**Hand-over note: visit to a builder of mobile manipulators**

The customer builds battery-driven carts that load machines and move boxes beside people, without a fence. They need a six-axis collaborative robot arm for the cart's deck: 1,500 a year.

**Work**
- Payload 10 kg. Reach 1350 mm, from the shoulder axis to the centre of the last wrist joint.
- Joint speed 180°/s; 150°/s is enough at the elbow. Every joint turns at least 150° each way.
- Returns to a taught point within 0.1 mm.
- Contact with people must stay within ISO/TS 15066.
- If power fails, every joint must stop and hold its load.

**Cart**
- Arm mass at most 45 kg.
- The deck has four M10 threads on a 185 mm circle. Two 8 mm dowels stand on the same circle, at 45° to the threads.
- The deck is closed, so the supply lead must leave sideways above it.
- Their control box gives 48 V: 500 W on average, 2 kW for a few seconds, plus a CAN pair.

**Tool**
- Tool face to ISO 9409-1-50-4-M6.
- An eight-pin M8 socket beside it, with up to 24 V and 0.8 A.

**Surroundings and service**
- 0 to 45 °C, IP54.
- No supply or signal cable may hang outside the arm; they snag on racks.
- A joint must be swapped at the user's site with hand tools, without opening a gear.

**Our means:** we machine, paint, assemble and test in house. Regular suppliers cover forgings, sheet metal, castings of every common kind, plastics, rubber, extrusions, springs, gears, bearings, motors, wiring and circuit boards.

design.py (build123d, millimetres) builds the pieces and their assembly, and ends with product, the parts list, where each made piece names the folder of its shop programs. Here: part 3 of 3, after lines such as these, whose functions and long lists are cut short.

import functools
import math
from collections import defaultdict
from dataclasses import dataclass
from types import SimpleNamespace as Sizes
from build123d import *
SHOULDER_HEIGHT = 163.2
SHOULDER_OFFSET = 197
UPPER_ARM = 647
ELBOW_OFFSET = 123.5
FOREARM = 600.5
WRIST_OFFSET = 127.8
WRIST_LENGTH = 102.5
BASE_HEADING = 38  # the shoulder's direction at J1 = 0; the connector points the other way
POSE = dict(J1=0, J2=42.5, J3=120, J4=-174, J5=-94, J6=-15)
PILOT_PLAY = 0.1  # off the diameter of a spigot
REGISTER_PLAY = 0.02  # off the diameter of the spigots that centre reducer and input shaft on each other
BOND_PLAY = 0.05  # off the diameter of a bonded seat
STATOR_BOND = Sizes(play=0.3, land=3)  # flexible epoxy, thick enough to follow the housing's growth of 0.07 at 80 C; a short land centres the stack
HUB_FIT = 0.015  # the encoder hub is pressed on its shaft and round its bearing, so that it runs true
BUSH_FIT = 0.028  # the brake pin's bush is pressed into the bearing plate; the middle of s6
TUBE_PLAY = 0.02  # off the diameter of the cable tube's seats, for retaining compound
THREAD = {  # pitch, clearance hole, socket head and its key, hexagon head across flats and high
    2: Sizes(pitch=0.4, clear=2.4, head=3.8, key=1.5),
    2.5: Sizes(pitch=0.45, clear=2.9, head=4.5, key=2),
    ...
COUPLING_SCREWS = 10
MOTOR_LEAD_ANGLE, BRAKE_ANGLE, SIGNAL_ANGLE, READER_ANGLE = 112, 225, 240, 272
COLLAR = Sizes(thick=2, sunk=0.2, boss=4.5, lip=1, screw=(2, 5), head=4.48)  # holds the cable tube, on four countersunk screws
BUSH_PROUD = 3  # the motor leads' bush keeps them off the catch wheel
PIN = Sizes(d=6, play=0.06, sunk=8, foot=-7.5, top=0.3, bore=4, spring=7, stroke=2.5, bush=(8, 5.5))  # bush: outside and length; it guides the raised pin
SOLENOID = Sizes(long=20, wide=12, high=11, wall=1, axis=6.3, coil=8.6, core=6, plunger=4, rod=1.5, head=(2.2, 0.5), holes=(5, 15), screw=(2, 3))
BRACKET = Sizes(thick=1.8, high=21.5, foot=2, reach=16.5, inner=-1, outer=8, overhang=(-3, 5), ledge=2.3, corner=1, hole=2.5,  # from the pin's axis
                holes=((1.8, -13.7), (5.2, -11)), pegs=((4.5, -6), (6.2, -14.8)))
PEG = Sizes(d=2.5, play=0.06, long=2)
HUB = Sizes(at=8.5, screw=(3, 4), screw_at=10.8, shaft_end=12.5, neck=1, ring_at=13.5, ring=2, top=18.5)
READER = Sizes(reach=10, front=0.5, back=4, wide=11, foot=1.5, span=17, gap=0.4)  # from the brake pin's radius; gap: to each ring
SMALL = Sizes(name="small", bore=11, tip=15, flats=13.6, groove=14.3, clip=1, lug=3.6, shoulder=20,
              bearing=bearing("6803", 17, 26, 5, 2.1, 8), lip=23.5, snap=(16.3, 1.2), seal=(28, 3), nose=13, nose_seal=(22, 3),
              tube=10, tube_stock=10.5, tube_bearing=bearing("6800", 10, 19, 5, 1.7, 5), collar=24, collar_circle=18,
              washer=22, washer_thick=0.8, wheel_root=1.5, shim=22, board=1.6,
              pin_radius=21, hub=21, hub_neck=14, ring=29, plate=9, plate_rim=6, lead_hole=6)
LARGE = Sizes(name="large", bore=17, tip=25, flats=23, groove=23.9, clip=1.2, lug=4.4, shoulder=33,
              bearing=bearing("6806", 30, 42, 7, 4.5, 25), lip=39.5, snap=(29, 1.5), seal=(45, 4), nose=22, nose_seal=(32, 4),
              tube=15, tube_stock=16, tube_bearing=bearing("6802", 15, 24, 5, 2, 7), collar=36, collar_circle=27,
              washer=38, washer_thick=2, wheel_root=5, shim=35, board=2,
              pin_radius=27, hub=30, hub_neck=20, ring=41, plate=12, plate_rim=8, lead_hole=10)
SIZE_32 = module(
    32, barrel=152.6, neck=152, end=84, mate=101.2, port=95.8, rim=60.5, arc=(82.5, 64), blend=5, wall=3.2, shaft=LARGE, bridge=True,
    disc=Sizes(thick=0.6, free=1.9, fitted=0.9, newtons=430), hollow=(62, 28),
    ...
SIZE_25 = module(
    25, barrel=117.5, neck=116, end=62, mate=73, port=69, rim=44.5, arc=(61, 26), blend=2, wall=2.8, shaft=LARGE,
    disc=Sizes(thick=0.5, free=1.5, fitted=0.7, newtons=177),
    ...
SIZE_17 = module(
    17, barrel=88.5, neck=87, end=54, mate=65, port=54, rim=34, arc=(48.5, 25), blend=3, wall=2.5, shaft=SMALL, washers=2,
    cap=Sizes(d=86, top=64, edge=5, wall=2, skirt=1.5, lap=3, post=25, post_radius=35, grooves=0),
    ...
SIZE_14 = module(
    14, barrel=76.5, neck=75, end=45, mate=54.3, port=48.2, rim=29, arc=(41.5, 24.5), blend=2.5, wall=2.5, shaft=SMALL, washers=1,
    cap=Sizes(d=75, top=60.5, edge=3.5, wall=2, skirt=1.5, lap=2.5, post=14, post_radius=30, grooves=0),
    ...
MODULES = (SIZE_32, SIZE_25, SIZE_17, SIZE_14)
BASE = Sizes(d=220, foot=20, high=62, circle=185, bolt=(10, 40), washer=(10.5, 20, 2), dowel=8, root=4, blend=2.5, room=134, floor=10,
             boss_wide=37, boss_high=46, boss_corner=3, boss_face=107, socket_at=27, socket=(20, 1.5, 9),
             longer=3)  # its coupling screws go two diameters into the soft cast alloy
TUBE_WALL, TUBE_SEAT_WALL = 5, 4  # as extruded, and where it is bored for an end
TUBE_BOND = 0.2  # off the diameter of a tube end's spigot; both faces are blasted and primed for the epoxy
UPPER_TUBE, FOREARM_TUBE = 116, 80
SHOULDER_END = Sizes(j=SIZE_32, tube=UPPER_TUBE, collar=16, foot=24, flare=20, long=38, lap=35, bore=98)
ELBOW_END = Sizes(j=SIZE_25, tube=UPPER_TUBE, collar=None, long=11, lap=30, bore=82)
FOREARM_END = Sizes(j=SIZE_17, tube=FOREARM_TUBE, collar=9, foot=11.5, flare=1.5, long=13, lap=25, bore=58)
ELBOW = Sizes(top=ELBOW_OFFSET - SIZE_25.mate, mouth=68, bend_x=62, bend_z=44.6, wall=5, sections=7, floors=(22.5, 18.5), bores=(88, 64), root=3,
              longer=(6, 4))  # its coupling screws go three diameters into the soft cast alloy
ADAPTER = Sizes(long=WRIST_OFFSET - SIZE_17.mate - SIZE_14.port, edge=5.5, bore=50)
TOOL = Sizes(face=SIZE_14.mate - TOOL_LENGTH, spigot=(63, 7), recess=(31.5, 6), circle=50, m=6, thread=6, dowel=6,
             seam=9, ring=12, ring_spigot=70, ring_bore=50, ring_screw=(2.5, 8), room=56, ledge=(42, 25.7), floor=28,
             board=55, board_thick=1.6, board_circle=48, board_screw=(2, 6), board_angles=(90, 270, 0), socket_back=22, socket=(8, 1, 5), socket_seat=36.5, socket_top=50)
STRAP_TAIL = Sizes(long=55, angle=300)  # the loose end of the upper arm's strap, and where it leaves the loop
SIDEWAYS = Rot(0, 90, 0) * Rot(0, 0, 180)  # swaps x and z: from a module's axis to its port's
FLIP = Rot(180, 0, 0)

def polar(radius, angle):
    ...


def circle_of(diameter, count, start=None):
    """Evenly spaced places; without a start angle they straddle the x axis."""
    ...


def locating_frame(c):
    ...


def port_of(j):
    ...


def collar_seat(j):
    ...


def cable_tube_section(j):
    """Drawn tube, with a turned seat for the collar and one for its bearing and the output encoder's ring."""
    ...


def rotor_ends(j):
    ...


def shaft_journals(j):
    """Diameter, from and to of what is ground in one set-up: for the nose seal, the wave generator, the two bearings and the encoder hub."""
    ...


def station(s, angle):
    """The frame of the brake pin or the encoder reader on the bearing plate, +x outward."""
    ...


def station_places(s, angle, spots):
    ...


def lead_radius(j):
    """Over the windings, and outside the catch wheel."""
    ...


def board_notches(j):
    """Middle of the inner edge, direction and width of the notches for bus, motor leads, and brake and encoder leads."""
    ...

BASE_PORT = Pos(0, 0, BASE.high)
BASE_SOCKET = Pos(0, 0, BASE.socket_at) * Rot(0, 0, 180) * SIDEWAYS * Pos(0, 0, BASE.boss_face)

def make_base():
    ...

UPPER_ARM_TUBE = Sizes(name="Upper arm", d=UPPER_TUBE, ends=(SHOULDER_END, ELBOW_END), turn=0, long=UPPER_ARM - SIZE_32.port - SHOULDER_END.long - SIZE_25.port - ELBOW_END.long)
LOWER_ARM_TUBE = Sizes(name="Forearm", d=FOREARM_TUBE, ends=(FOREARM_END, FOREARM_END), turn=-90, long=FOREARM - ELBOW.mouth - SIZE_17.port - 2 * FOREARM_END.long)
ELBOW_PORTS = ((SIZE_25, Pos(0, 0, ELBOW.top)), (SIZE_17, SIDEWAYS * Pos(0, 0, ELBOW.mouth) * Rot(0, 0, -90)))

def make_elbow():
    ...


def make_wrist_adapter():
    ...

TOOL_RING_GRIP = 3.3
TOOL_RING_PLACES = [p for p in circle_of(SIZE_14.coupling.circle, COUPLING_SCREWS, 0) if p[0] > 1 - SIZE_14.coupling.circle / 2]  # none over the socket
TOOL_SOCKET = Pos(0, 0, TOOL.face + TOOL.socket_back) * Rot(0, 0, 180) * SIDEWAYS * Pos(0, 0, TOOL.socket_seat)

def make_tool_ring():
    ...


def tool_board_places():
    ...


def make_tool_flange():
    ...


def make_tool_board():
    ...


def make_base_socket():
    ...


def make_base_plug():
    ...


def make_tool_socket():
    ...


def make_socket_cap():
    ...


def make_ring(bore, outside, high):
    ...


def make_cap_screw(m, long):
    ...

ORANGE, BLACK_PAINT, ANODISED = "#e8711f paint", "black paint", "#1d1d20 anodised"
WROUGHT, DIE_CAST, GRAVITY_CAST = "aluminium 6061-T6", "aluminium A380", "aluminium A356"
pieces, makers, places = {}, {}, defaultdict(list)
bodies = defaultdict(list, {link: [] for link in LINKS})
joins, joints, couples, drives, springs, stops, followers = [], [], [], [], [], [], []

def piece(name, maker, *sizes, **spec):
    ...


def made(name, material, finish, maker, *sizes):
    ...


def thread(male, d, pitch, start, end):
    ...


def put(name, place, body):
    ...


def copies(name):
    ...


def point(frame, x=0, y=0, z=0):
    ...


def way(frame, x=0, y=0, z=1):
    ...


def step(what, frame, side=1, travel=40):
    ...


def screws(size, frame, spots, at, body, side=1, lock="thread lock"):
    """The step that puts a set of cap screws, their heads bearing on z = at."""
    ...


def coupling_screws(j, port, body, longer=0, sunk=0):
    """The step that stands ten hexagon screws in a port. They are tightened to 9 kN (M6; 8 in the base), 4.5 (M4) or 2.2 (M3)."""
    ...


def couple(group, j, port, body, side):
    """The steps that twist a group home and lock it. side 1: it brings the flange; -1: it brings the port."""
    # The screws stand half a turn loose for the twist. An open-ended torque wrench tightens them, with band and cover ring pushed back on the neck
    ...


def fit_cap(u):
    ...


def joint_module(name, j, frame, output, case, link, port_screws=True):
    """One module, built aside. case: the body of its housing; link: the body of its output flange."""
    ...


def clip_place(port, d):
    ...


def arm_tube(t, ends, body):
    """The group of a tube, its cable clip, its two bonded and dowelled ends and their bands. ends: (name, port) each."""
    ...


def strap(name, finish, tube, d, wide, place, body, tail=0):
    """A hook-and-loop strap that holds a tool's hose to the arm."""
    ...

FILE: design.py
def tool_end(port):
    t, (m, pitch, long), at = TOOL, TOOL.socket, port * TOOL_SOCKET
    flange = put(made("Tool flange", WROUGHT, ANODISED, make_tool_flange), port, "tool")
    board = put(made("Tool board", "FR4", "green", make_tool_board), port * Pos(0, 0, -t.ledge[1]), "tool")
    socket = put(piece("Tool socket", make_tool_socket, bought="M8 panel connector, 8 pins, 1.5 A, with leads", material="brass", finish="nickel", grams=6,
                       threads=[thread(True, m, pitch, (0, 0, 0), (0, 0, -long)), thread(True, m, pitch, (0, 0, 2.5), (0, 0, 10))]), at, "tool")
    cap = put(piece("Tool socket cap", make_socket_cap, bought="M8 knurled sealing cap", material="brass", finish="nickel", grams=3,
                    threads=[thread(False, m, pitch, (0, 0, 3), (0, 0, 10))]), at, "tool")
    ring = put(made("Tool ring", WROUGHT, ANODISED, make_tool_ring), port, "tool")
    return {"group": "Tool end", "steps": [
        {"put": [flange]}, step(board, port), screws(t.board_screw, port, tool_board_places(), t.board_thick - t.ledge[1], "tool"), step(socket, at), step(cap, at),
        step(ring, port), screws(t.ring_screw, port, TOOL_RING_PLACES, TOOL_RING_GRIP - t.ring, "tool"), coupling_screws(SIZE_14, port, "tool")]}


# The chain of frames, from the foot to the tool
FOOT = Rot(0, 0, BASE_HEADING)
OUT_1 = FOOT * Pos(0, 0, SHOULDER_HEIGHT)
AXIS_1 = OUT_1 * Rot(0, 0, POSE["J1"])
OUT_2 = AXIS_1 * SIDEWAYS * Pos(0, 0, SHOULDER_OFFSET)
AXIS_2 = OUT_2 * Rot(0, 0, POSE["J2"])
AXIS_3 = AXIS_2 * Pos(UPPER_ARM, 0) * Rot(0, 0, 180)
OUT_3 = AXIS_3 * Rot(0, 0, 180 + POSE["J3"])
BEND = OUT_3 * Pos(0, 0, -ELBOW_OFFSET)
AXIS_4 = BEND * Pos(FOREARM, 0) * Rot(0, 180, 0)
OUT_4 = AXIS_4 * Rot(0, 0, -POSE["J4"])
AXIS_5 = OUT_4 * Pos(0, 0, -WRIST_OFFSET) * SIDEWAYS
OUT_5 = AXIS_5 * Rot(0, 0, -POSE["J5"])
AXIS_6 = OUT_5 * Pos(0, 0, -WRIST_LENGTH) * SIDEWAYS
OUT_6 = AXIS_6 * Rot(0, 0, -POSE["J6"])
BEND_IN, BEND_OUT = (BEND * port for _, port in ELBOW_PORTS)
ADAPTER_PORT, TOOL_PORT = OUT_4 * Pos(0, 0, -SIZE_17.mate), OUT_6 * Pos(0, 0, -SIZE_14.mate)
SOCKET = FOOT * BASE_SOCKET

J1 = joint_module("J1", SIZE_32, AXIS_1, OUT_1, "shoulder", "base")
J2 = joint_module("J2", SIZE_32, AXIS_2, OUT_2, "upper arm", "shoulder")
J3 = joint_module("J3", SIZE_25, AXIS_3, OUT_3, "upper arm", "forearm")
J4 = joint_module("J4", SIZE_17, AXIS_4, OUT_4, "forearm", "wrist 1")
J5 = joint_module("J5", SIZE_14, AXIS_5, OUT_5, "wrist 1", "wrist 2", port_screws=False)
J6 = joint_module("J6", SIZE_14, AXIS_6, OUT_6, "wrist 2", "tool")
UNITS = (J1, J2, J3, J4, J5, J6)


def bolt_down():
    """The four bolts that hold the foot to the platform's deck."""
    b, spots, (m, long) = BASE, circle_of(BASE.circle, 4), BASE.bolt
    grip = b.foot + b.washer[2]  # they are drawn only as far as the deck, which is another maker's
    washer = piece("Base washer", make_ring, *b.washer, bought=f"ISO7089 M{m}", finish="zinc steel")
    bolt = piece("Base bolt", make_cap_screw, m, grip, bought=f"socket head cap screw M{m} x {long}, class 10.9", material="steel", finish="zinc steel", hosted=True,
                 threads=[thread(True, m, THREAD[m].pitch, (0, 0, 0), (0, 0, -grip))])
    return [step([put(name, FOOT * Pos(x, y, z), "base") for x, y in spots], FOOT, 1, 45) for name, z in ((washer, b.foot), (bolt, b.foot + b.washer[2]))]


def build_arm():
    """The order of assembly, from the base outward."""
    m, pitch, long = BASE.socket
    base = put(made("Base", GRAVITY_CAST, BLACK_PAINT, make_base), FOOT, "base")
    socket = put(piece("Base socket", make_base_socket, bought="circular panel connector M20, 2 power contacts 40 A and 2 signal contacts, IP67", material="brass", finish="nickel", grams=45,
                       threads=[thread(True, m, pitch, (0, 0, 0), (0, 0, -long)), thread(True, 26, 1, (0, 0, 3), (0, 0, 14))]), SOCKET, "base")
    plug = put(piece("Supply plug", make_base_plug, bought="circular cable plug with coupling nut, 2 power contacts 40 A and 2 signal contacts", material="zinc", finish="nickel", grams=90,
                     threads=[thread(False, 26, 1, (0, 0, 4), (0, 0, 14.2))]), SOCKET, "base")  # without its 5 m lead to the control box
    elbow = put(made("Elbow", GRAVITY_CAST, ORANGE, make_elbow), BEND, "forearm")
    adapter = put(made("Wrist adapter", WROUGHT, ORANGE, make_wrist_adapter), ADAPTER_PORT, "wrist 1")
    small = SIZE_14.coupling
    J5.group["steps"] += [step(adapter, J5.port), screws(small.screw, J5.port, circle_of(small.circle, COUPLING_SCREWS), small.proud, "wrist 1"),
                          screws(small.locating, J5.port * locating_frame(small), [(0, 0)], SIZE_14.neck / 2, "wrist 1"), coupling_screws(SIZE_17, ADAPTER_PORT, "wrist 1")]
    return [
        {"put": [base]}, step(socket, SOCKET), *bolt_down(), coupling_screws(SIZE_32, FOOT * BASE_PORT, "base", BASE.longer),
        J1.group, *couple("J1", SIZE_32, FOOT * BASE_PORT, "base", 1),
        J2.group, *couple("J2", SIZE_32, J1.port, "shoulder", 1),
        arm_tube(UPPER_ARM_TUBE, [("Upper arm root", J2.port), ("Upper arm end", J3.port)], "upper arm"),
        *couple("Upper arm", SIZE_32, J2.port, "upper arm", 1),
        J3.group, *couple("J3", SIZE_25, J3.port, "upper arm", -1),
        {"group": "Bend", "steps": [{"put": [elbow]}, *[coupling_screws(j, BEND * port, "forearm", longer, j.coupling.sunk) for (j, port), longer in zip(ELBOW_PORTS, ELBOW.longer)]]},
        *couple("Bend", SIZE_25, BEND_IN, "forearm", -1),
        arm_tube(LOWER_ARM_TUBE, [("Forearm end", BEND_OUT), ("Forearm end", J4.port)], "forearm"),
        *couple("Forearm", SIZE_17, BEND_OUT, "forearm", 1),
        J4.group, *couple("J4", SIZE_17, J4.port, "forearm", -1),
        J5.group, *couple("J5", SIZE_17, ADAPTER_PORT, "wrist 1", -1),
        J6.group, *couple("J6", SIZE_14, J6.port, "wrist 2", -1),
        tool_end(TOOL_PORT), *couple("Tool end", SIZE_14, TOOL_PORT, "tool", -1),
        *[one for u in UNITS for one in fit_cap(u)],
        strap("Upper arm strap", "#ee7a1a fabric", "Upper arm tube-1", UPPER_TUBE, 20, J2.port * Pos(0, 0, SHOULDER_END.long) * Rot(0, 0, STRAP_TAIL.angle), "upper arm", STRAP_TAIL.long),
        strap("Forearm strap", "#ee8412 fabric", "Forearm tube-1", FOREARM_TUBE, 20, J4.port * Pos(0, 0, FOREARM_END.long), "forearm"),
        strap("Narrow strap", "black fabric", "Forearm tube-1", FOREARM_TUBE, 10, J4.port * Pos(0, 0, FOREARM_END.long + 21), "forearm"),
        step(plug, SOCKET)]


order = build_arm()


# ---------------------------------------------------------------- wiring
# Rails
#   48 V   from the control box by the base socket, 10.5 A typical and 42 A for seconds; it goes from board to board.
#          From J3 on, a slow fuse on each board guards the thinner wires behind it. The base socket's shell earths the arm by the lead's screen.
#   12 V   1 A, LM5164 on each board: gate drivers and the 3.3 V converter. Its enable divider shuts it off under 41.6 V.
#   3.3 V  0.3 A, AP63203 on each board: controller, CAN transceiver and both encoders.
#   Tool   0, 12 or 24 V, 0.8 A, LM5164 on the tool board, with four digital and two analogue lines: harness "Tool socket".
#          Each digital output sinks the whole 0.8 A, and bears a short to the tool supply.
# Stop
#   The box's two-channel stop circuit cuts the 48 V, and its break contacts put the braking resistor across the arm, so that
#   a coasting motor cannot hold the bus up. Each board then loses its 12 V: bridge and brake switch go off, and the pins spring in.
# In each joint
#   Motor       three LM2105 half bridges of 100 V transistors (100 A in the arm, 50 A in the wrist): terminal J5, harness "motor".
#               J2 draws 19 A to lift the full load at full reach.
#   Thermistor  in the windings: plug J8, harness "motor".
#   Brake       low-side switch on the 48 V behind a 0.5 A fuse of its own, with a freewheel diode, full on for 0.1 s and then at 25%: plug J6, harness "brake".
#               The motor first turns the catch wheel clear of the pin.
#   Encoders    motor and output in one frame on the controller's SPI: plug J7, harness "encoder".
#   Bus         48 V and CAN come and go by the side port (J1, J3) and by the cable tube (J2, J4). From end to end, in the sleeves too,
#               they are twisted as a star quad, CAN on one diagonal and the supply on the other.
#               The tube's two grommets are closed with the joint in the middle of its travel.
MOTOR_WIRE = {32: ("AWG12 PTFE", 19), 25: ("AWG16 PTFE", 7), 17: ("AWG20 PTFE", 3), 14: ("AWG20 PTFE", 1.5)}  # size, amps
FREE = {  # free lengths inside a module; motor: to its fork, and on to terminal and plug; port and tube: from the fork to terminal and plug; loop: radius over the board
    32: Sizes(motor=(19, 42, 52), brake=75, encoder=80, port=(41, 50), tube=(68, 28), loop=10, bore=170),
    25: Sizes(motor=(19, 39, 52), brake=60, encoder=60, port=(40, 48), tube=(48, 28), loop=7, bore=127),
    17: Sizes(motor=(16, 34, 52), brake=55, encoder=55, port=(37, 46), tube=(35, 23), loop=5, bore=102),
    14: Sizes(motor=(16, 32, 48), brake=50, encoder=50, port=(37, 46), tube=(37, 23), loop=5, bore=98)}
BREAKER = 16
FUSES = {25: 5, 17: 3.5, 14: 2}  # amps, ahead of the cable tube's terminal
BRAKE_FUSE = 0.5  # amps: twice the coil's pulse, and a quarter of what its plug bears
TOOL_LINES = dict(GND="white", V_TOOL="brown", IO0="green", IO1="yellow", IO2="grey", IO3="pink", AI0="blue", AI1="red")


def leads(name, unit, start, board, ref, via, size, amps, pitch, colours, **plug):
    """The harness of a unit's own leads, which leave along the z of start."""
    return {"name": name, "after": board, "runs": [["unit", *via, "board"]],
            "ends": {"unit": {"on": unit, "by": "lead", "at": point(start), "out": way(start), "row": way(start, y=1, z=0), "pitch": pitch}, "board": {"board": board, "ref": ref, **plug}},
            "wires": [[net, f"unit.{k}", f"board.{k}", f"{size} {colour}", amps] for k, (net, colour) in enumerate(colours.items(), 1)]}


def motor_leads(u):
    """The phases and the thermistor's pair come up through the bush together, and part over the bearing plate."""
    j, m, (size, amps), (trunk, power, sense) = u.j, u.j.motor, MOTOR_WIRE[u.j.size], FREE[u.j.size].motor
    (x, y), spot = board_notches(j)[1][0], polar(lead_radius(j), MOTOR_LEAD_ANGLE)
    crown = u.frame * Pos(*polar((m.d + m.gap) / 4, MOTOR_LEAD_ANGLE), m.at + m.stack + m.winding)
    pins = {str(k): point(crown, *place) for k, place in enumerate(circle_of(j.shaft.lead_hole / 2, 5, -72), 1)}
    return {"name": f"{u.name} motor", "after": u.board, "holds": {"fork": {"at": point(u.deck, *spot, BUSH_PROUD + 0.5), "along": way(u.deck)}},
            "ends": {"unit": {"on": u.windings, "by": "lead", "at": point(crown), "out": way(crown), "pins": pins},
                     "board": {"board": u.board, "ref": "J5"}, "thermistor": {"board": u.board, "ref": "J8", "fitted_in_place": True}},
            "runs": [["unit", trunk, "fork"], ["fork", power, point(u.frame, x, y + 5, j.board - 1), "board"],
                     ["fork", sense, *[point(u.frame, x - 0.28 * j.plate.notch[1], y + 2, j.board + z) for z in (-2, 8)], "thermistor"]],
            "wires": [*([f"MOTOR_{phase}", f"unit.{k}", f"board.{k}", f"{size} {colour}", amps] for k, (phase, colour) in enumerate(zip("UVW", ("yellow", "green", "blue")), 1)),
                      ["WINDING", "unit.4", "thermistor.1", "AWG28 PTFE white", 0.001], ["GND", "unit.5", "thermistor.2", "AWG28 PTFE black", 0.001]]}


def module_leads(u):
    j, free, (x, y) = u.j, FREE[u.j.size], board_notches(u.j)[2][0]
    back = lambda angle, out: u.deck * station(j.shaft, angle) * Pos(out, 0, HUB.at) * SIDEWAYS
    up = lambda x, y, *heights: [point(u.frame, x, y, j.board + z) for z in heights]
    return [motor_leads(u),
            leads(f"{u.name} brake", u.coil, back(BRAKE_ANGLE, SOLENOID.coil / 2), u.board, "J6", [free.brake, *up(x - 4.5, y - 2.5, -2, 10)], "AWG26 PTFE", 0.25, 2, {"+48V_BRAKE": "red", "BRAKE": "black"}),
            leads(f"{u.name} encoder", u.reader, back(READER_ANGLE, READER.back), u.board, "J7", [free.encoder, *up(x + 3, y - 4, -2, 9)], "AWG28 PTFE", 0.1, 1,
                  {"+3V3": "red", "GND": "black", "ENC_CS": "green", "SCK": "yellow", "MISO": "white"})]


def board_side(u, key, refs, lengths, fork, over):
    """Terminal and bus plug on a drive board, and their runs from the fork."""
    return Sizes(power=(f"{key} power.1", f"{key} power.2"), can=(f"{key} CAN.1", f"{key} CAN.2"), root=f"{key} fork", rail="+48V", holds={f"{key} fork": fork},
                 ends={f"{key} {name}": {"board": u.board, "ref": ref} for name, ref in zip(("power", "CAN"), refs)},
                 runs=[[f"{key} fork", lengths[0], *over[:-1], f"{key} power"], [f"{key} fork", lengths[1], over[-1], f"{key} CAN"]])


def port_side(u):
    """In at the port's window, and up the wire way beside the stator."""
    j = u.j
    lane = (j.motor.d + 2 * j.wall + j.room_low) / 4
    side = board_side(u, f"{u.name} port", ("J1", "J3"), FREE[j.size].port, {"at": point(u.deck, lane), "along": way(u.deck)},
                      [point(u.frame, lane + 1, 3, j.board - 1), point(u.frame, lane, -5, j.board + 5)])
    side.way = [point(u.frame, j.barrel / 2 + 2, 0, 0.15 * j.deck)]
    return side


def tube_side(u):
    """From the grommet in the board down the cable tube, to the grommet in its collar."""
    j, key, r = u.j, f"{u.name} collar", FREE[u.j.size].loop
    side = board_side(u, f"{u.name} tube", ("J2", "J4"), FREE[j.size].tube, {"by": u.relief, "at": point(u.frame, z=j.board + j.shaft.board / 2), "along": way(u.frame)},
                      [*(point(u.frame, x * r, y * r, j.board + z * r) for x, y, z in ((0, 0.7, 3), (-0.4, 1.9, 2), (-0.6, 0.6, 1.1))), point(u.frame, 3, 0, j.board + 12)])
    side.ends[f"{u.name} tube power"]["out"] = way(u.frame, y=1, z=0)
    side.holds[key] = {"by": u.grommet, "at": point(u.frame, z=collar_seat(j)), "along": way(u.frame)}
    side.runs.append([side.root, FREE[j.size].bore, key])
    side.root, side.way, side.rail = key, [], "+48V_OUT>+48V" if j.size in FUSES else "+48V"
    return side


def base_side():
    """Soldered to the socket on the bench."""
    end = {"on": "Base socket-1", "by": "solder", "at": point(SOCKET, z=-BASE.socket[2]), "out": way(SOCKET, z=-1),
           "pins": {str(k): point(SOCKET, x, y, -BASE.socket[2]) for k, (x, y) in enumerate(circle_of(7, 4), 1)}}
    return Sizes(power=("socket.1", "socket.2"), can=("socket.3", "socket.4"), root="socket", rail="+48V", ends={"socket": end}, holds={}, runs=[], way=[point(FOOT, -60, 0, BASE.socket_at)])


def inline_side(side, route=(), mates=None):
    """One half of the two keyed plug pairs on the base's floor. They are joined while J1 hangs over the base, with its bus already in place."""
    lane = FOOT * Pos(5, 22, BASE.floor)
    ends = {name: {"on": "Base-1", "by": kind, "at": point(lane, 0, y, z), "out": way(lane, side, z=0), "row": way(lane, y=1, z=0), **({"mates": f"{mates}.{name}"} if mates else {})}
            for name, kind, y, z in (("power plug", "XT60", 5, 3.9), ("CAN plug", "JST SM 2", -8, 3.4))}
    return Sizes(power=("power plug.1", "power plug.2"), can=("CAN plug.1", "CAN plug.2"), root="plug fork", ends=ends, way=[point(FOOT, *spot) for spot in route],
                 holds={"plug fork": {"at": point(lane, 32 * side, z=4), "along": way(lane, 1, z=0)}}, runs=[["plug fork", long, name] for name, long in zip(ends, (20, 23))])

def tool_side():
    """Long enough to plug in before the tool end goes on; the slack lies over its board."""
    coil = lambda side: [point(TOOL_PORT, x, side * y, z) for x, y, z in ((-7, 8, -16), (0, 19, -16), (11, 17, -10))]
    ends = {name: {"board": "Tool board-1", "ref": ref} for name, ref in (("power", "J1"), ("CAN", "J2"))}
    return Sizes(power=("power.1", "power.2"), can=("CAN.1", "CAN.2"), root=None, ends=ends, holds={},
                 runs=[["J6 collar", 68, *coil(1), "power"], ["J6 collar", 70, *coil(-1), "CAN"]])


def through_tube(side, name, d, near, far, lengths, *lead):
    """Leads a side on through an arm tube, in a sleeve that is clipped to its wall near the far port."""
    side.holds["sleeve"] = {"at": point(near, z=30), "along": way(near)}
    side.holds["clip"] = {"by": f"{name} cable clip-1", "at": point(clip_place(far, d)), "along": way(far), "after": f"@{name}"}
    side.runs += [[side.root, lengths[0], *side.way, *lead, "sleeve"], {"via": ["sleeve", lengths[1], "clip"], "cover": "braid"}]
    side.root, side.way = "clip", []
    return side


def bus(name, first, after, second, plugged, size, amps, long=None):
    """One section of the bus. It is laid with its first side; the second is connected once the coupling between them is closed."""
    for end in [*second.ends.values(), *(hold for hold in second.holds.values() if "by" in hold)] if plugged else ():
        end["after"] = plugged
    trunk = [[first.root, long, *first.way, *second.way, second.root]] if second.root else []
    kinds = zip((first.rail, "GND", "CANH", "CANL"), first.power + first.can, second.power + second.can,
                (f"{size} PTFE flex red", f"{size} PTFE flex black", "AWG26 PTFE flex white", "AWG26 PTFE flex blue"), (amps, amps, 0.05, 0.05))
    runs = [run if isinstance(run, dict) else {"via": run, "cover": "twisted"} for run in first.runs + trunk + second.runs]
    return {"name": name, "after": after, "ends": first.ends | second.ends, "holds": first.holds | second.holds, "runs": runs, "wires": [list(wire) for wire in kinds]}


harnesses = [
    *[harness for u in UNITS for harness in module_leads(u)],
    bus("Base lead", base_side(), "Base socket-1", inline_side(-1), None, "AWG14", 10.5, 85),
    bus("Base bus", tube_side(J1), J1.board, inline_side(1, [(-5, -15, 30), (30, -25, 17), (52, 0, 15)], "Base lead"), "@J1", "AWG14", 10.5, 140),
    bus("Shoulder bus", tube_side(J2), J2.board, port_side(J1), "@J2", "AWG14", 8.5, 48),
    bus("Upper arm bus", through_tube(port_side(J2), "Upper arm", UPPER_TUBE, J2.port, J3.port, (85, 410)),
        J2.board, port_side(J3), "@J3", "AWG14", 5, 120),
    bus("Forearm bus", through_tube(tube_side(J3), "Forearm", FOREARM_TUBE, BEND_OUT, J4.port, (130, 405), point(BEND, 18, 0, 13)),
        J3.board, port_side(J4), "@J4", "AWG20", 3, 95),
    bus("Wrist 1 bus", tube_side(J4), J4.board, port_side(J5), "@J5", "AWG20", 2, 38),
    bus("Wrist 2 bus", tube_side(J5), J5.board, port_side(J6), "@J6", "AWG20", 1.3, 24),
    bus("Tool bus", tube_side(J6), J6.board, tool_side(), None, "AWG24", 0.6),
    leads("Tool socket", "Tool socket-1", TOOL_PORT * TOOL_SOCKET * Pos(0, 0, -TOOL.socket[2]) * FLIP, "Tool board-1", "J3", [23, point(TOOL_PORT, -20, 0, -12)],
          "AWG28 PTFE", 0.8, 0.8, TOOL_LINES, fitted_in_place=True) | {"after": "Tool socket-1"}]


# ---------------------------------------------------------------- tolerances
def tolerances():
    """Every pilot, seal bore and bearing seat, and the dowels that are reamed through tube and end.

    The seats keep each wave generator within 0.03 of its gear's axis, and each output encoder's bearing within 0.01 of its shaft's."""
    held = {"together": [["Upper arm tube", "Upper arm root"], ["Upper arm tube", "Upper arm end"], ["Forearm tube", "Forearm end"]]}
    on = lambda d, z, frame=Pos(): point(frame, -d / 2, 0, z)
    fit = lambda at, size, **more: {"at": at, "size": size, **more}
    pilot = lambda c, port=Pos(): fit(on(c.pilot, -c.recess / 2, port), "H8")
    spigot = lambda c, port=Pos(): fit(on(c.pilot - PILOT_PLAY, -c.recess / 2, port), "h8")
    floor = lambda c, port=Pos(): on(c.pilot - 1.6, -c.recess, port)

    def hold(name, face, *features):
        """The datums are the face and the first feature."""
        held[name] = {"general": "ISO 2768-mK", "datums": [face, features[0]["at"]], "features": list(features)}

    for j in MODULES:
        c, g, s = j.coupling, j.gear, j.shaft
        seat, (seal, wide), tube = s.bearing.outside, s.seal, s.tube - TUBE_PLAY
        hold(f"Housing {j.size}", on(g.spline, j.seat), fit(on(g.d, j.seat - 5), "JS7"), fit(on(seat, j.hub - 2), "H7", position=0.02),
             fit(on(j.stator_bore, j.plate.at - 1.5), "H7", position=0.025), fit(on(seal, j.seat + wide / 2), "H8", position=0.05),
             fit(on(j.motor.d + BOND_PLAY, j.motor.at + STATOR_BOND.land / 2), "H8", position=0.05), pilot(c, port_of(j)))
        hold(f"Bearing plate {j.size}", on(j.stator_bore + 2, j.plate.at), fit(on(j.stator_bore - REGISTER_PLAY, j.plate.at - 1.5), "js7"),
             fit(on(seat, j.under + 2), "H7", position=0.02),
             *(fit([x, y, j.deck - 1], size, position=0.06) for (x, y), size in zip(station_places(s, BRAKE_ANGLE, [(0, 0), *BRACKET.pegs]), ("H7", "H8", "H8"))))
        hold(f"Output flange {j.size}", on(g.spline - 1, g.at), fit(on(g.spline + REGISTER_PLAY, g.at + 1), "H7"), spigot(c, Pos(0, 0, -j.mate)),
             fit(on(s.nose_seal[0], j.relief - 1.5), "H8", position=0.05), fit(on(s.collar, j.face + 1), "H9"))
        nose, wave, front, rear, tip = (on(d, high - 1) for d, _, high in shaft_journals(j))
        hold(f"Input shaft {j.size}", on(s.shoulder - 1, j.rear), fit(rear, "js5"), fit(front, "js5", position=0.01, ra=0.4),
             fit(tip, "js5", position=0.01), fit(wave, "js6", position=0.01), fit(nose, "h8", position=0.02, ra=0.4),
             fit(on((j.sleeve or j.motor.bore) - BOND_PLAY, j.motor.at + 2), "h8"))
        hold(f"Cable tube {j.size}", on(tube - 1.2, cable_tube_section(j)[0][1]), fit(on(tube, j.deck + HUB.top), "js6"), fit(on(tube, collar_seat(j) + 2), "h8"))
        if j.sleeve:
            hold(f"Rotor sleeve {j.size}", on(j.sleeve + 1.5, rotor_ends(j)[0]), fit(on(j.sleeve, j.motor.at + 2), "H8"),
                 fit(on(j.motor.bore - BOND_PLAY, j.motor.at + 2), "h8", position=0.05))
    for s in (SMALL, LARGE):
        hold(f"Encoder hub {s.name}", on((s.tip + s.hub_neck) / 2, HUB.shaft_end, Rot(0, 0, 180)), fit(on(s.tip, HUB.at + 2, Rot(0, 0, 180)), "H6"),
             fit(on(s.tube_bearing.outside - HUB_FIT, HUB.top - 2), "JS6", position=0.01), fit(on(s.hub - BOND_PLAY, HUB.top - 2), "h7", position=0.03))
        hold(f"Tube collar {s.name}", on(s.collar - 2, 0), fit(on(s.collar - PILOT_PLAY, -COLLAR.thick / 2), "h9"), fit(on(s.tube, 2), "H8", position=0.05))
    for name, e in (("Upper arm root", SHOULDER_END), ("Upper arm end", ELBOW_END), ("Forearm end", FOREARM_END)):
        hold(name, floor(e.j.coupling), spigot(e.j.coupling), fit(on(e.tube - 2 * TUBE_SEAT_WALL - TUBE_BOND, e.long + 5), "h9"))
    for t in (UPPER_ARM_TUBE, LOWER_ARM_TUBE):
        hold(f"{t.name} tube", on(t.d - TUBE_SEAT_WALL, 0), *(fit(on(t.d - 2 * TUBE_SEAT_WALL, z), "H9") for z in (5, t.long - 5)))
    large, wrist, small = SIZE_32.coupling, SIZE_17.coupling, SIZE_14.coupling
    hold("Base", floor(large, BASE_PORT), pilot(large, BASE_PORT), *(fit([x, y, BASE.foot / 2], "H8") for x, y in circle_of(BASE.circle, 2)))
    hold("Elbow", floor(SIZE_25.coupling, ELBOW_PORTS[0][1]), *(pilot(j.coupling, port) for j, port in ELBOW_PORTS))
    hold("Wrist adapter", floor(wrist), pilot(wrist), spigot(small, Pos(0, 0, -ADAPTER.long)))
    hold("Tool ring", floor(small), pilot(small), fit(on(TOOL.ring_spigot - PILOT_PLAY, 1.5 - TOOL.ring), "h8"))
    hold("Tool flange", on(TOOL.recess[0] + 4, TOOL.face), fit(on(TOOL.recess[0], TOOL.face + 3), "H7"), fit(on(TOOL.spigot[0], TOOL.face + 3), "h8"),
         fit(on(TOOL.circle, TOOL.face + 3), "H7"), fit(on(TOOL.ring_spigot, 1.5 - TOOL.ring), "H8"))
    hold("Brake bush", on((PIN.d + PIN.bush[0]) / 2, 0), fit(on(PIN.d, 2), "H8"), fit(on(PIN.bush[0] + BUSH_FIT, 2), "js6", position=0.03))
    hold("Solenoid bracket", [BRACKET.outer - 1, -SOLENOID.axis, 0], *(fit(on(PEG.d - PEG.play, -PEG.long / 2, Pos(x, y)), [-0.05, 0.03]) for x, y in BRACKET.pegs))
    return held


if __name__ == "__main__":
    assembly = Compound(children=[
        *copies("Base"),  # Base
        *copies("Bearing plate 14"),  # Bearing plate 14
        *copies("Bearing plate 17"),  # Bearing plate 17
        *copies("Bearing plate 25"),  # Bearing plate 25
        *copies("Bearing plate 32"),  # Bearing plate 32
        *copies("Bearing retainer large"),  # Bearing retainer large
        *copies("Bearing retainer small"),  # Bearing retainer small
        *copies("Brake bush"),  # Brake bush
        *copies("Brake catch wheel large"),  # Brake catch wheel large
        *copies("Brake catch wheel small"),  # Brake catch wheel small
        *copies("Brake pin"),  # Brake pin
        *copies("Brake spring"),  # Brake spring
        *copies("Brake thrust washer large"),  # Brake thrust washer large
        *copies("Brake thrust washer small"),  # Brake thrust washer small
        *copies("Cable tube 14"),  # Cable tube 14
        *copies("Cable tube 17"),  # Cable tube 17
        *copies("Cable tube 25"),  # Cable tube 25
        *copies("Cable tube 32"),  # Cable tube 32
        *copies("Cap 14"),  # Cap 14
        *copies("Cap 17"),  # Cap 17
        *copies("Cap 25"),  # Cap 25
        *copies("Cap 32"),  # Cap 32
        *copies("Cap gasket 14"),  # Cap gasket 14
        *copies("Cap gasket 17"),  # Cap gasket 17
        *copies("Cap gasket 25"),  # Cap gasket 25
        *copies("Cap gasket 32"),  # Cap gasket 32
        *copies("Cover ring 14"),  # Cover ring 14
        *copies("Cover ring 17"),  # Cover ring 17
        *copies("Cover ring 25"),  # Cover ring 25
        *copies("Cover ring 32"),  # Cover ring 32
        *copies("Drive board 14"),  # Drive board 14
        *copies("Drive board 17"),  # Drive board 17
        *copies("Drive board 25"),  # Drive board 25
        *copies("Drive board 32"),  # Drive board 32
        *copies("Elbow"),  # Elbow
        *copies("Encoder hub large"),  # Encoder hub large
        *copies("Encoder hub small"),  # Encoder hub small
        *copies("Forearm end"),  # Forearm end
        *copies("Forearm tube"),  # Forearm tube
        *copies("Heat bridge"),  # Heat bridge
        *copies("Housing 14"),  # Housing 14
        *copies("Housing 17"),  # Housing 17
        *copies("Housing 25"),  # Housing 25
        *copies("Housing 32"),  # Housing 32
        *copies("Input shaft 14"),  # Input shaft 14
        *copies("Input shaft 17"),  # Input shaft 17
        *copies("Input shaft 25"),  # Input shaft 25
        *copies("Input shaft 32"),  # Input shaft 32
        *copies("Joint band 14"),  # Joint band 14
        *copies("Joint band 17"),  # Joint band 17
        *copies("Joint band 25"),  # Joint band 25
        *copies("Joint band 32"),  # Joint band 32
        *copies("Output flange 14"),  # Output flange 14
        *copies("Output flange 17"),  # Output flange 17
        *copies("Output flange 25"),  # Output flange 25
        *copies("Output flange 32"),  # Output flange 32
        *copies("Rotor sleeve 25"),  # Rotor sleeve 25
        *copies("Rotor sleeve 32"),  # Rotor sleeve 32
        *copies("Solenoid bracket"),  # Solenoid bracket
        *copies("Tool board"),  # Tool board
        *copies("Tool flange"),  # Tool flange
        *copies("Tool ring"),  # Tool ring
        *copies("Tube band 17"),  # Tube band 17
        *copies("Tube band 25"),  # Tube band 25
        *copies("Tube band 32"),  # Tube band 32
        *copies("Tube collar large"),  # Tube collar large
        *copies("Tube collar small"),  # Tube collar small
        *copies("Upper arm end"),  # Upper arm end
        *copies("Upper arm root"),  # Upper arm root
        *copies("Upper arm tube"),  # Upper arm tube
        *copies("Wrist adapter"),  # Wrist adapter
        *copies("Base bolt"),  # Base bolt
        *copies("Base socket"),  # Base socket
        *copies("Base washer"),  # Base washer
        *copies("Bearing 6800 inner ring"),  # Bearing 6800 inner ring
        *copies("Bearing 6800 outer ring"),  # Bearing 6800 outer ring
        *copies("Bearing 6802 inner ring"),  # Bearing 6802 inner ring
        *copies("Bearing 6802 outer ring"),  # Bearing 6802 outer ring
        *copies("Bearing 6803 inner ring"),  # Bearing 6803 inner ring
        *copies("Bearing 6803 outer ring"),  # Bearing 6803 outer ring
        *copies("Bearing 6806 inner ring"),  # Bearing 6806 inner ring
        *copies("Bearing 6806 outer ring"),  # Bearing 6806 outer ring
        *copies("Board grommet 14 x 2.6"),  # Board grommet 14 x 2.6
        *copies("Board grommet 14 x 4.7"),  # Board grommet 14 x 4.7
        *copies("Board grommet 9 x 2.1"),  # Board grommet 9 x 2.1
        *copies("Board grommet 9 x 2.6"),  # Board grommet 9 x 2.6
        *copies("Brake disc spring 25"),  # Brake disc spring 25
        *copies("Brake disc spring 32"),  # Brake disc spring 32
        *copies("Brake lining large"),  # Brake lining large
        *copies("Brake lining small"),  # Brake lining small
        *copies("Brake solenoid"),  # Brake solenoid
        *copies("Brake solenoid coil"),  # Brake solenoid coil
        *copies("Brake solenoid plunger"),  # Brake solenoid plunger
        *copies("Brake wave washer small"),  # Brake wave washer small
        *copies("Cap screw M2.5x8, thread lock"),  # Cap screw M2.5x8, thread lock
        *copies("Cap screw M2x3, thread lock"),  # Cap screw M2x3, thread lock
        *copies("Cap screw M2x5, thread lock"),  # Cap screw M2x5, thread lock
        *copies("Cap screw M2x6, thread lock"),  # Cap screw M2x6, thread lock
        *copies("Cap screw M3x12, thread lock"),  # Cap screw M3x12, thread lock
        *copies("Cap screw M3x22, thread lock"),  # Cap screw M3x22, thread lock
        *copies("Cap screw M3x25, thread lock"),  # Cap screw M3x25, thread lock
        *copies("Cap screw M3x6, thread lock"),  # Cap screw M3x6, thread lock
        *copies("Cap screw M3x8, nylon patch"),  # Cap screw M3x8, nylon patch
        *copies("Cap screw M3x8, thread lock"),  # Cap screw M3x8, thread lock
        *copies("Cap screw M4x16, thread lock"),  # Cap screw M4x16, thread lock
        *copies("Cap screw M4x30, thread lock"),  # Cap screw M4x30, thread lock
        *copies("Cap screw M5x20, thread lock"),  # Cap screw M5x20, thread lock
        *copies("Cap screw M5x35, thread lock"),  # Cap screw M5x35, thread lock
        *copies("Circlip 15"),  # Circlip 15
        *copies("Circlip 25"),  # Circlip 25
        *copies("Countersunk screw M2x5, thread lock"),  # Countersunk screw M2x5, thread lock
        *copies("Coupling screw M3x12, thread lock"),  # Coupling screw M3x12, thread lock
        *copies("Coupling screw M3x16, thread lock"),  # Coupling screw M3x16, thread lock
        *copies("Coupling screw M4x14, thread lock"),  # Coupling screw M4x14, thread lock
        *copies("Coupling screw M4x20, thread lock"),  # Coupling screw M4x20, thread lock
        *copies("Coupling screw M6x22, thread lock"),  # Coupling screw M6x22, thread lock
        *copies("Coupling screw M6x25, thread lock"),  # Coupling screw M6x25, thread lock
        *copies("Forearm cable clip"),  # Forearm cable clip
        *copies("Forearm strap"),  # Forearm strap
        *copies("Grommet 13 x 2.6"),  # Grommet 13 x 2.6
        *copies("Grommet 13 x 4.7"),  # Grommet 13 x 4.7
        *copies("Grommet 8 x 2.1"),  # Grommet 8 x 2.1
        *copies("Grommet 8 x 2.6"),  # Grommet 8 x 2.6
        *copies("Motor encoder reader"),  # Motor encoder reader
        *copies("Motor encoder ring large"),  # Motor encoder ring large
        *copies("Motor encoder ring small"),  # Motor encoder ring small
        *copies("Motor lead bush large"),  # Motor lead bush large
        *copies("Motor lead bush small"),  # Motor lead bush small
        *copies("Motor lead bush small, short"),  # Motor lead bush small, short
        *copies("Motor rotor 14"),  # Motor rotor 14
        *copies("Motor rotor 17"),  # Motor rotor 17
        *copies("Motor rotor 25"),  # Motor rotor 25
        *copies("Motor rotor 32"),  # Motor rotor 32
        *copies("Motor stator 14"),  # Motor stator 14
        *copies("Motor stator 17"),  # Motor stator 17
        *copies("Motor stator 25"),  # Motor stator 25
        *copies("Motor stator 32"),  # Motor stator 32
        *copies("Motor windings 14"),  # Motor windings 14
        *copies("Motor windings 17"),  # Motor windings 17
        *copies("Motor windings 25"),  # Motor windings 25
        *copies("Motor windings 32"),  # Motor windings 32
        *copies("Narrow strap"),  # Narrow strap
        *copies("Nose seal large"),  # Nose seal large
        *copies("Nose seal small"),  # Nose seal small
        *copies("O-ring 14"),  # O-ring 14
        *copies("O-ring 17"),  # O-ring 17
        *copies("O-ring 25"),  # O-ring 25
        *copies("O-ring 32"),  # O-ring 32
        *copies("Output encoder ring large"),  # Output encoder ring large
        *copies("Output encoder ring small"),  # Output encoder ring small
        *copies("Post M3x14"),  # Post M3x14
        *copies("Post M3x25"),  # Post M3x25
        *copies("Post M3x30"),  # Post M3x30
        *copies("Reducer circular spline 14"),  # Reducer circular spline 14
        *copies("Reducer circular spline 17"),  # Reducer circular spline 17
        *copies("Reducer circular spline 25"),  # Reducer circular spline 25
        *copies("Reducer circular spline 32"),  # Reducer circular spline 32
        *copies("Reducer flexspline 14"),  # Reducer flexspline 14
        *copies("Reducer flexspline 17"),  # Reducer flexspline 17
        *copies("Reducer flexspline 25"),  # Reducer flexspline 25
        *copies("Reducer flexspline 32"),  # Reducer flexspline 32
        *copies("Reducer wave generator 14"),  # Reducer wave generator 14
        *copies("Reducer wave generator 17"),  # Reducer wave generator 17
        *copies("Reducer wave generator 25"),  # Reducer wave generator 25
        *copies("Reducer wave generator 32"),  # Reducer wave generator 32
        *copies("Sealing washer"),  # Sealing washer
        *copies("Set screw M2x3, thread lock"),  # Set screw M2x3, thread lock
        *copies("Set screw M3x4, thread lock"),  # Set screw M3x4, thread lock
        *copies("Shaft seal large"),  # Shaft seal large
        *copies("Shaft seal small"),  # Shaft seal small
        *copies("Shim 15"),  # Shim 15
        *copies("Shim 25"),  # Shim 25
        *copies("Snap ring 17"),  # Snap ring 17
        *copies("Snap ring 30"),  # Snap ring 30
        *copies("Supply plug"),  # Supply plug
        *copies("Thermal pad"),  # Thermal pad
        *copies("Tool socket"),  # Tool socket
        *copies("Tool socket cap"),  # Tool socket cap
        *copies("Tube dowel"),  # Tube dowel
        *copies("Upper arm cable clip"),  # Upper arm cable clip
        *copies("Upper arm strap"),  # Upper arm strap
    ])

    product = {
        "name": "Six-axis collaborative robot arm, 10 kg, 1350 mm",
        "yearly": 1500,
        "pieces": pieces,
        "bodies": bodies,
        "joins": joins,
        "joints": sorted(joints, key=lambda joint: len(joint["name"])),
        "stops": stops,
        "couples": couples,
        "followers": followers,
        "springs": springs,
        "drives": drives,
        "tools": [{"on": "Tool flange-1", "at": point(TOOL_PORT, z=TOOL.face), "payload_kg": 10}],
        "harnesses": harnesses,
        "order": order,
        "show": [
            {"move": {"J2": -35, "J3": -30, "J4": 90, "J5": 8}, "seconds": 1.2},
            {"move": {"J1": -70, "J2": 0, "J3": -35, "J4": 131.5, "J5": 8, "J6": -90}, "seconds": 1.3},
            {"move": {"J1": 20, "J2": -30, "J3": -45, "J4": 171.5, "J5": 8, "J6": 0}, "seconds": 1.1},
            {"move": {"J1": 110, "J2": 5, "J3": -50, "J4": 141.5, "J5": 8, "J6": 90}, "seconds": 1.2},
            {"move": {"J1": 50, "J2": -40, "J3": -40, "J4": 80, "J5": 60, "J6": 0}, "seconds": 1},
            {"move": {name: 0 for name in POSE}, "seconds": 1.2}],
        "stands": False,
        "mounted": ["Base-1"],
        "part_of": "mobile manipulator",
        "tolerances": tolerances(),
        "spec": {"grams": 38500, "volts": 48, "watts": 500, "ip": 54, "celsius": [0, 45], "mates": [["Base-1", "PCD 185"], ["Tool flange-1", "PCD 50"]]},
    }
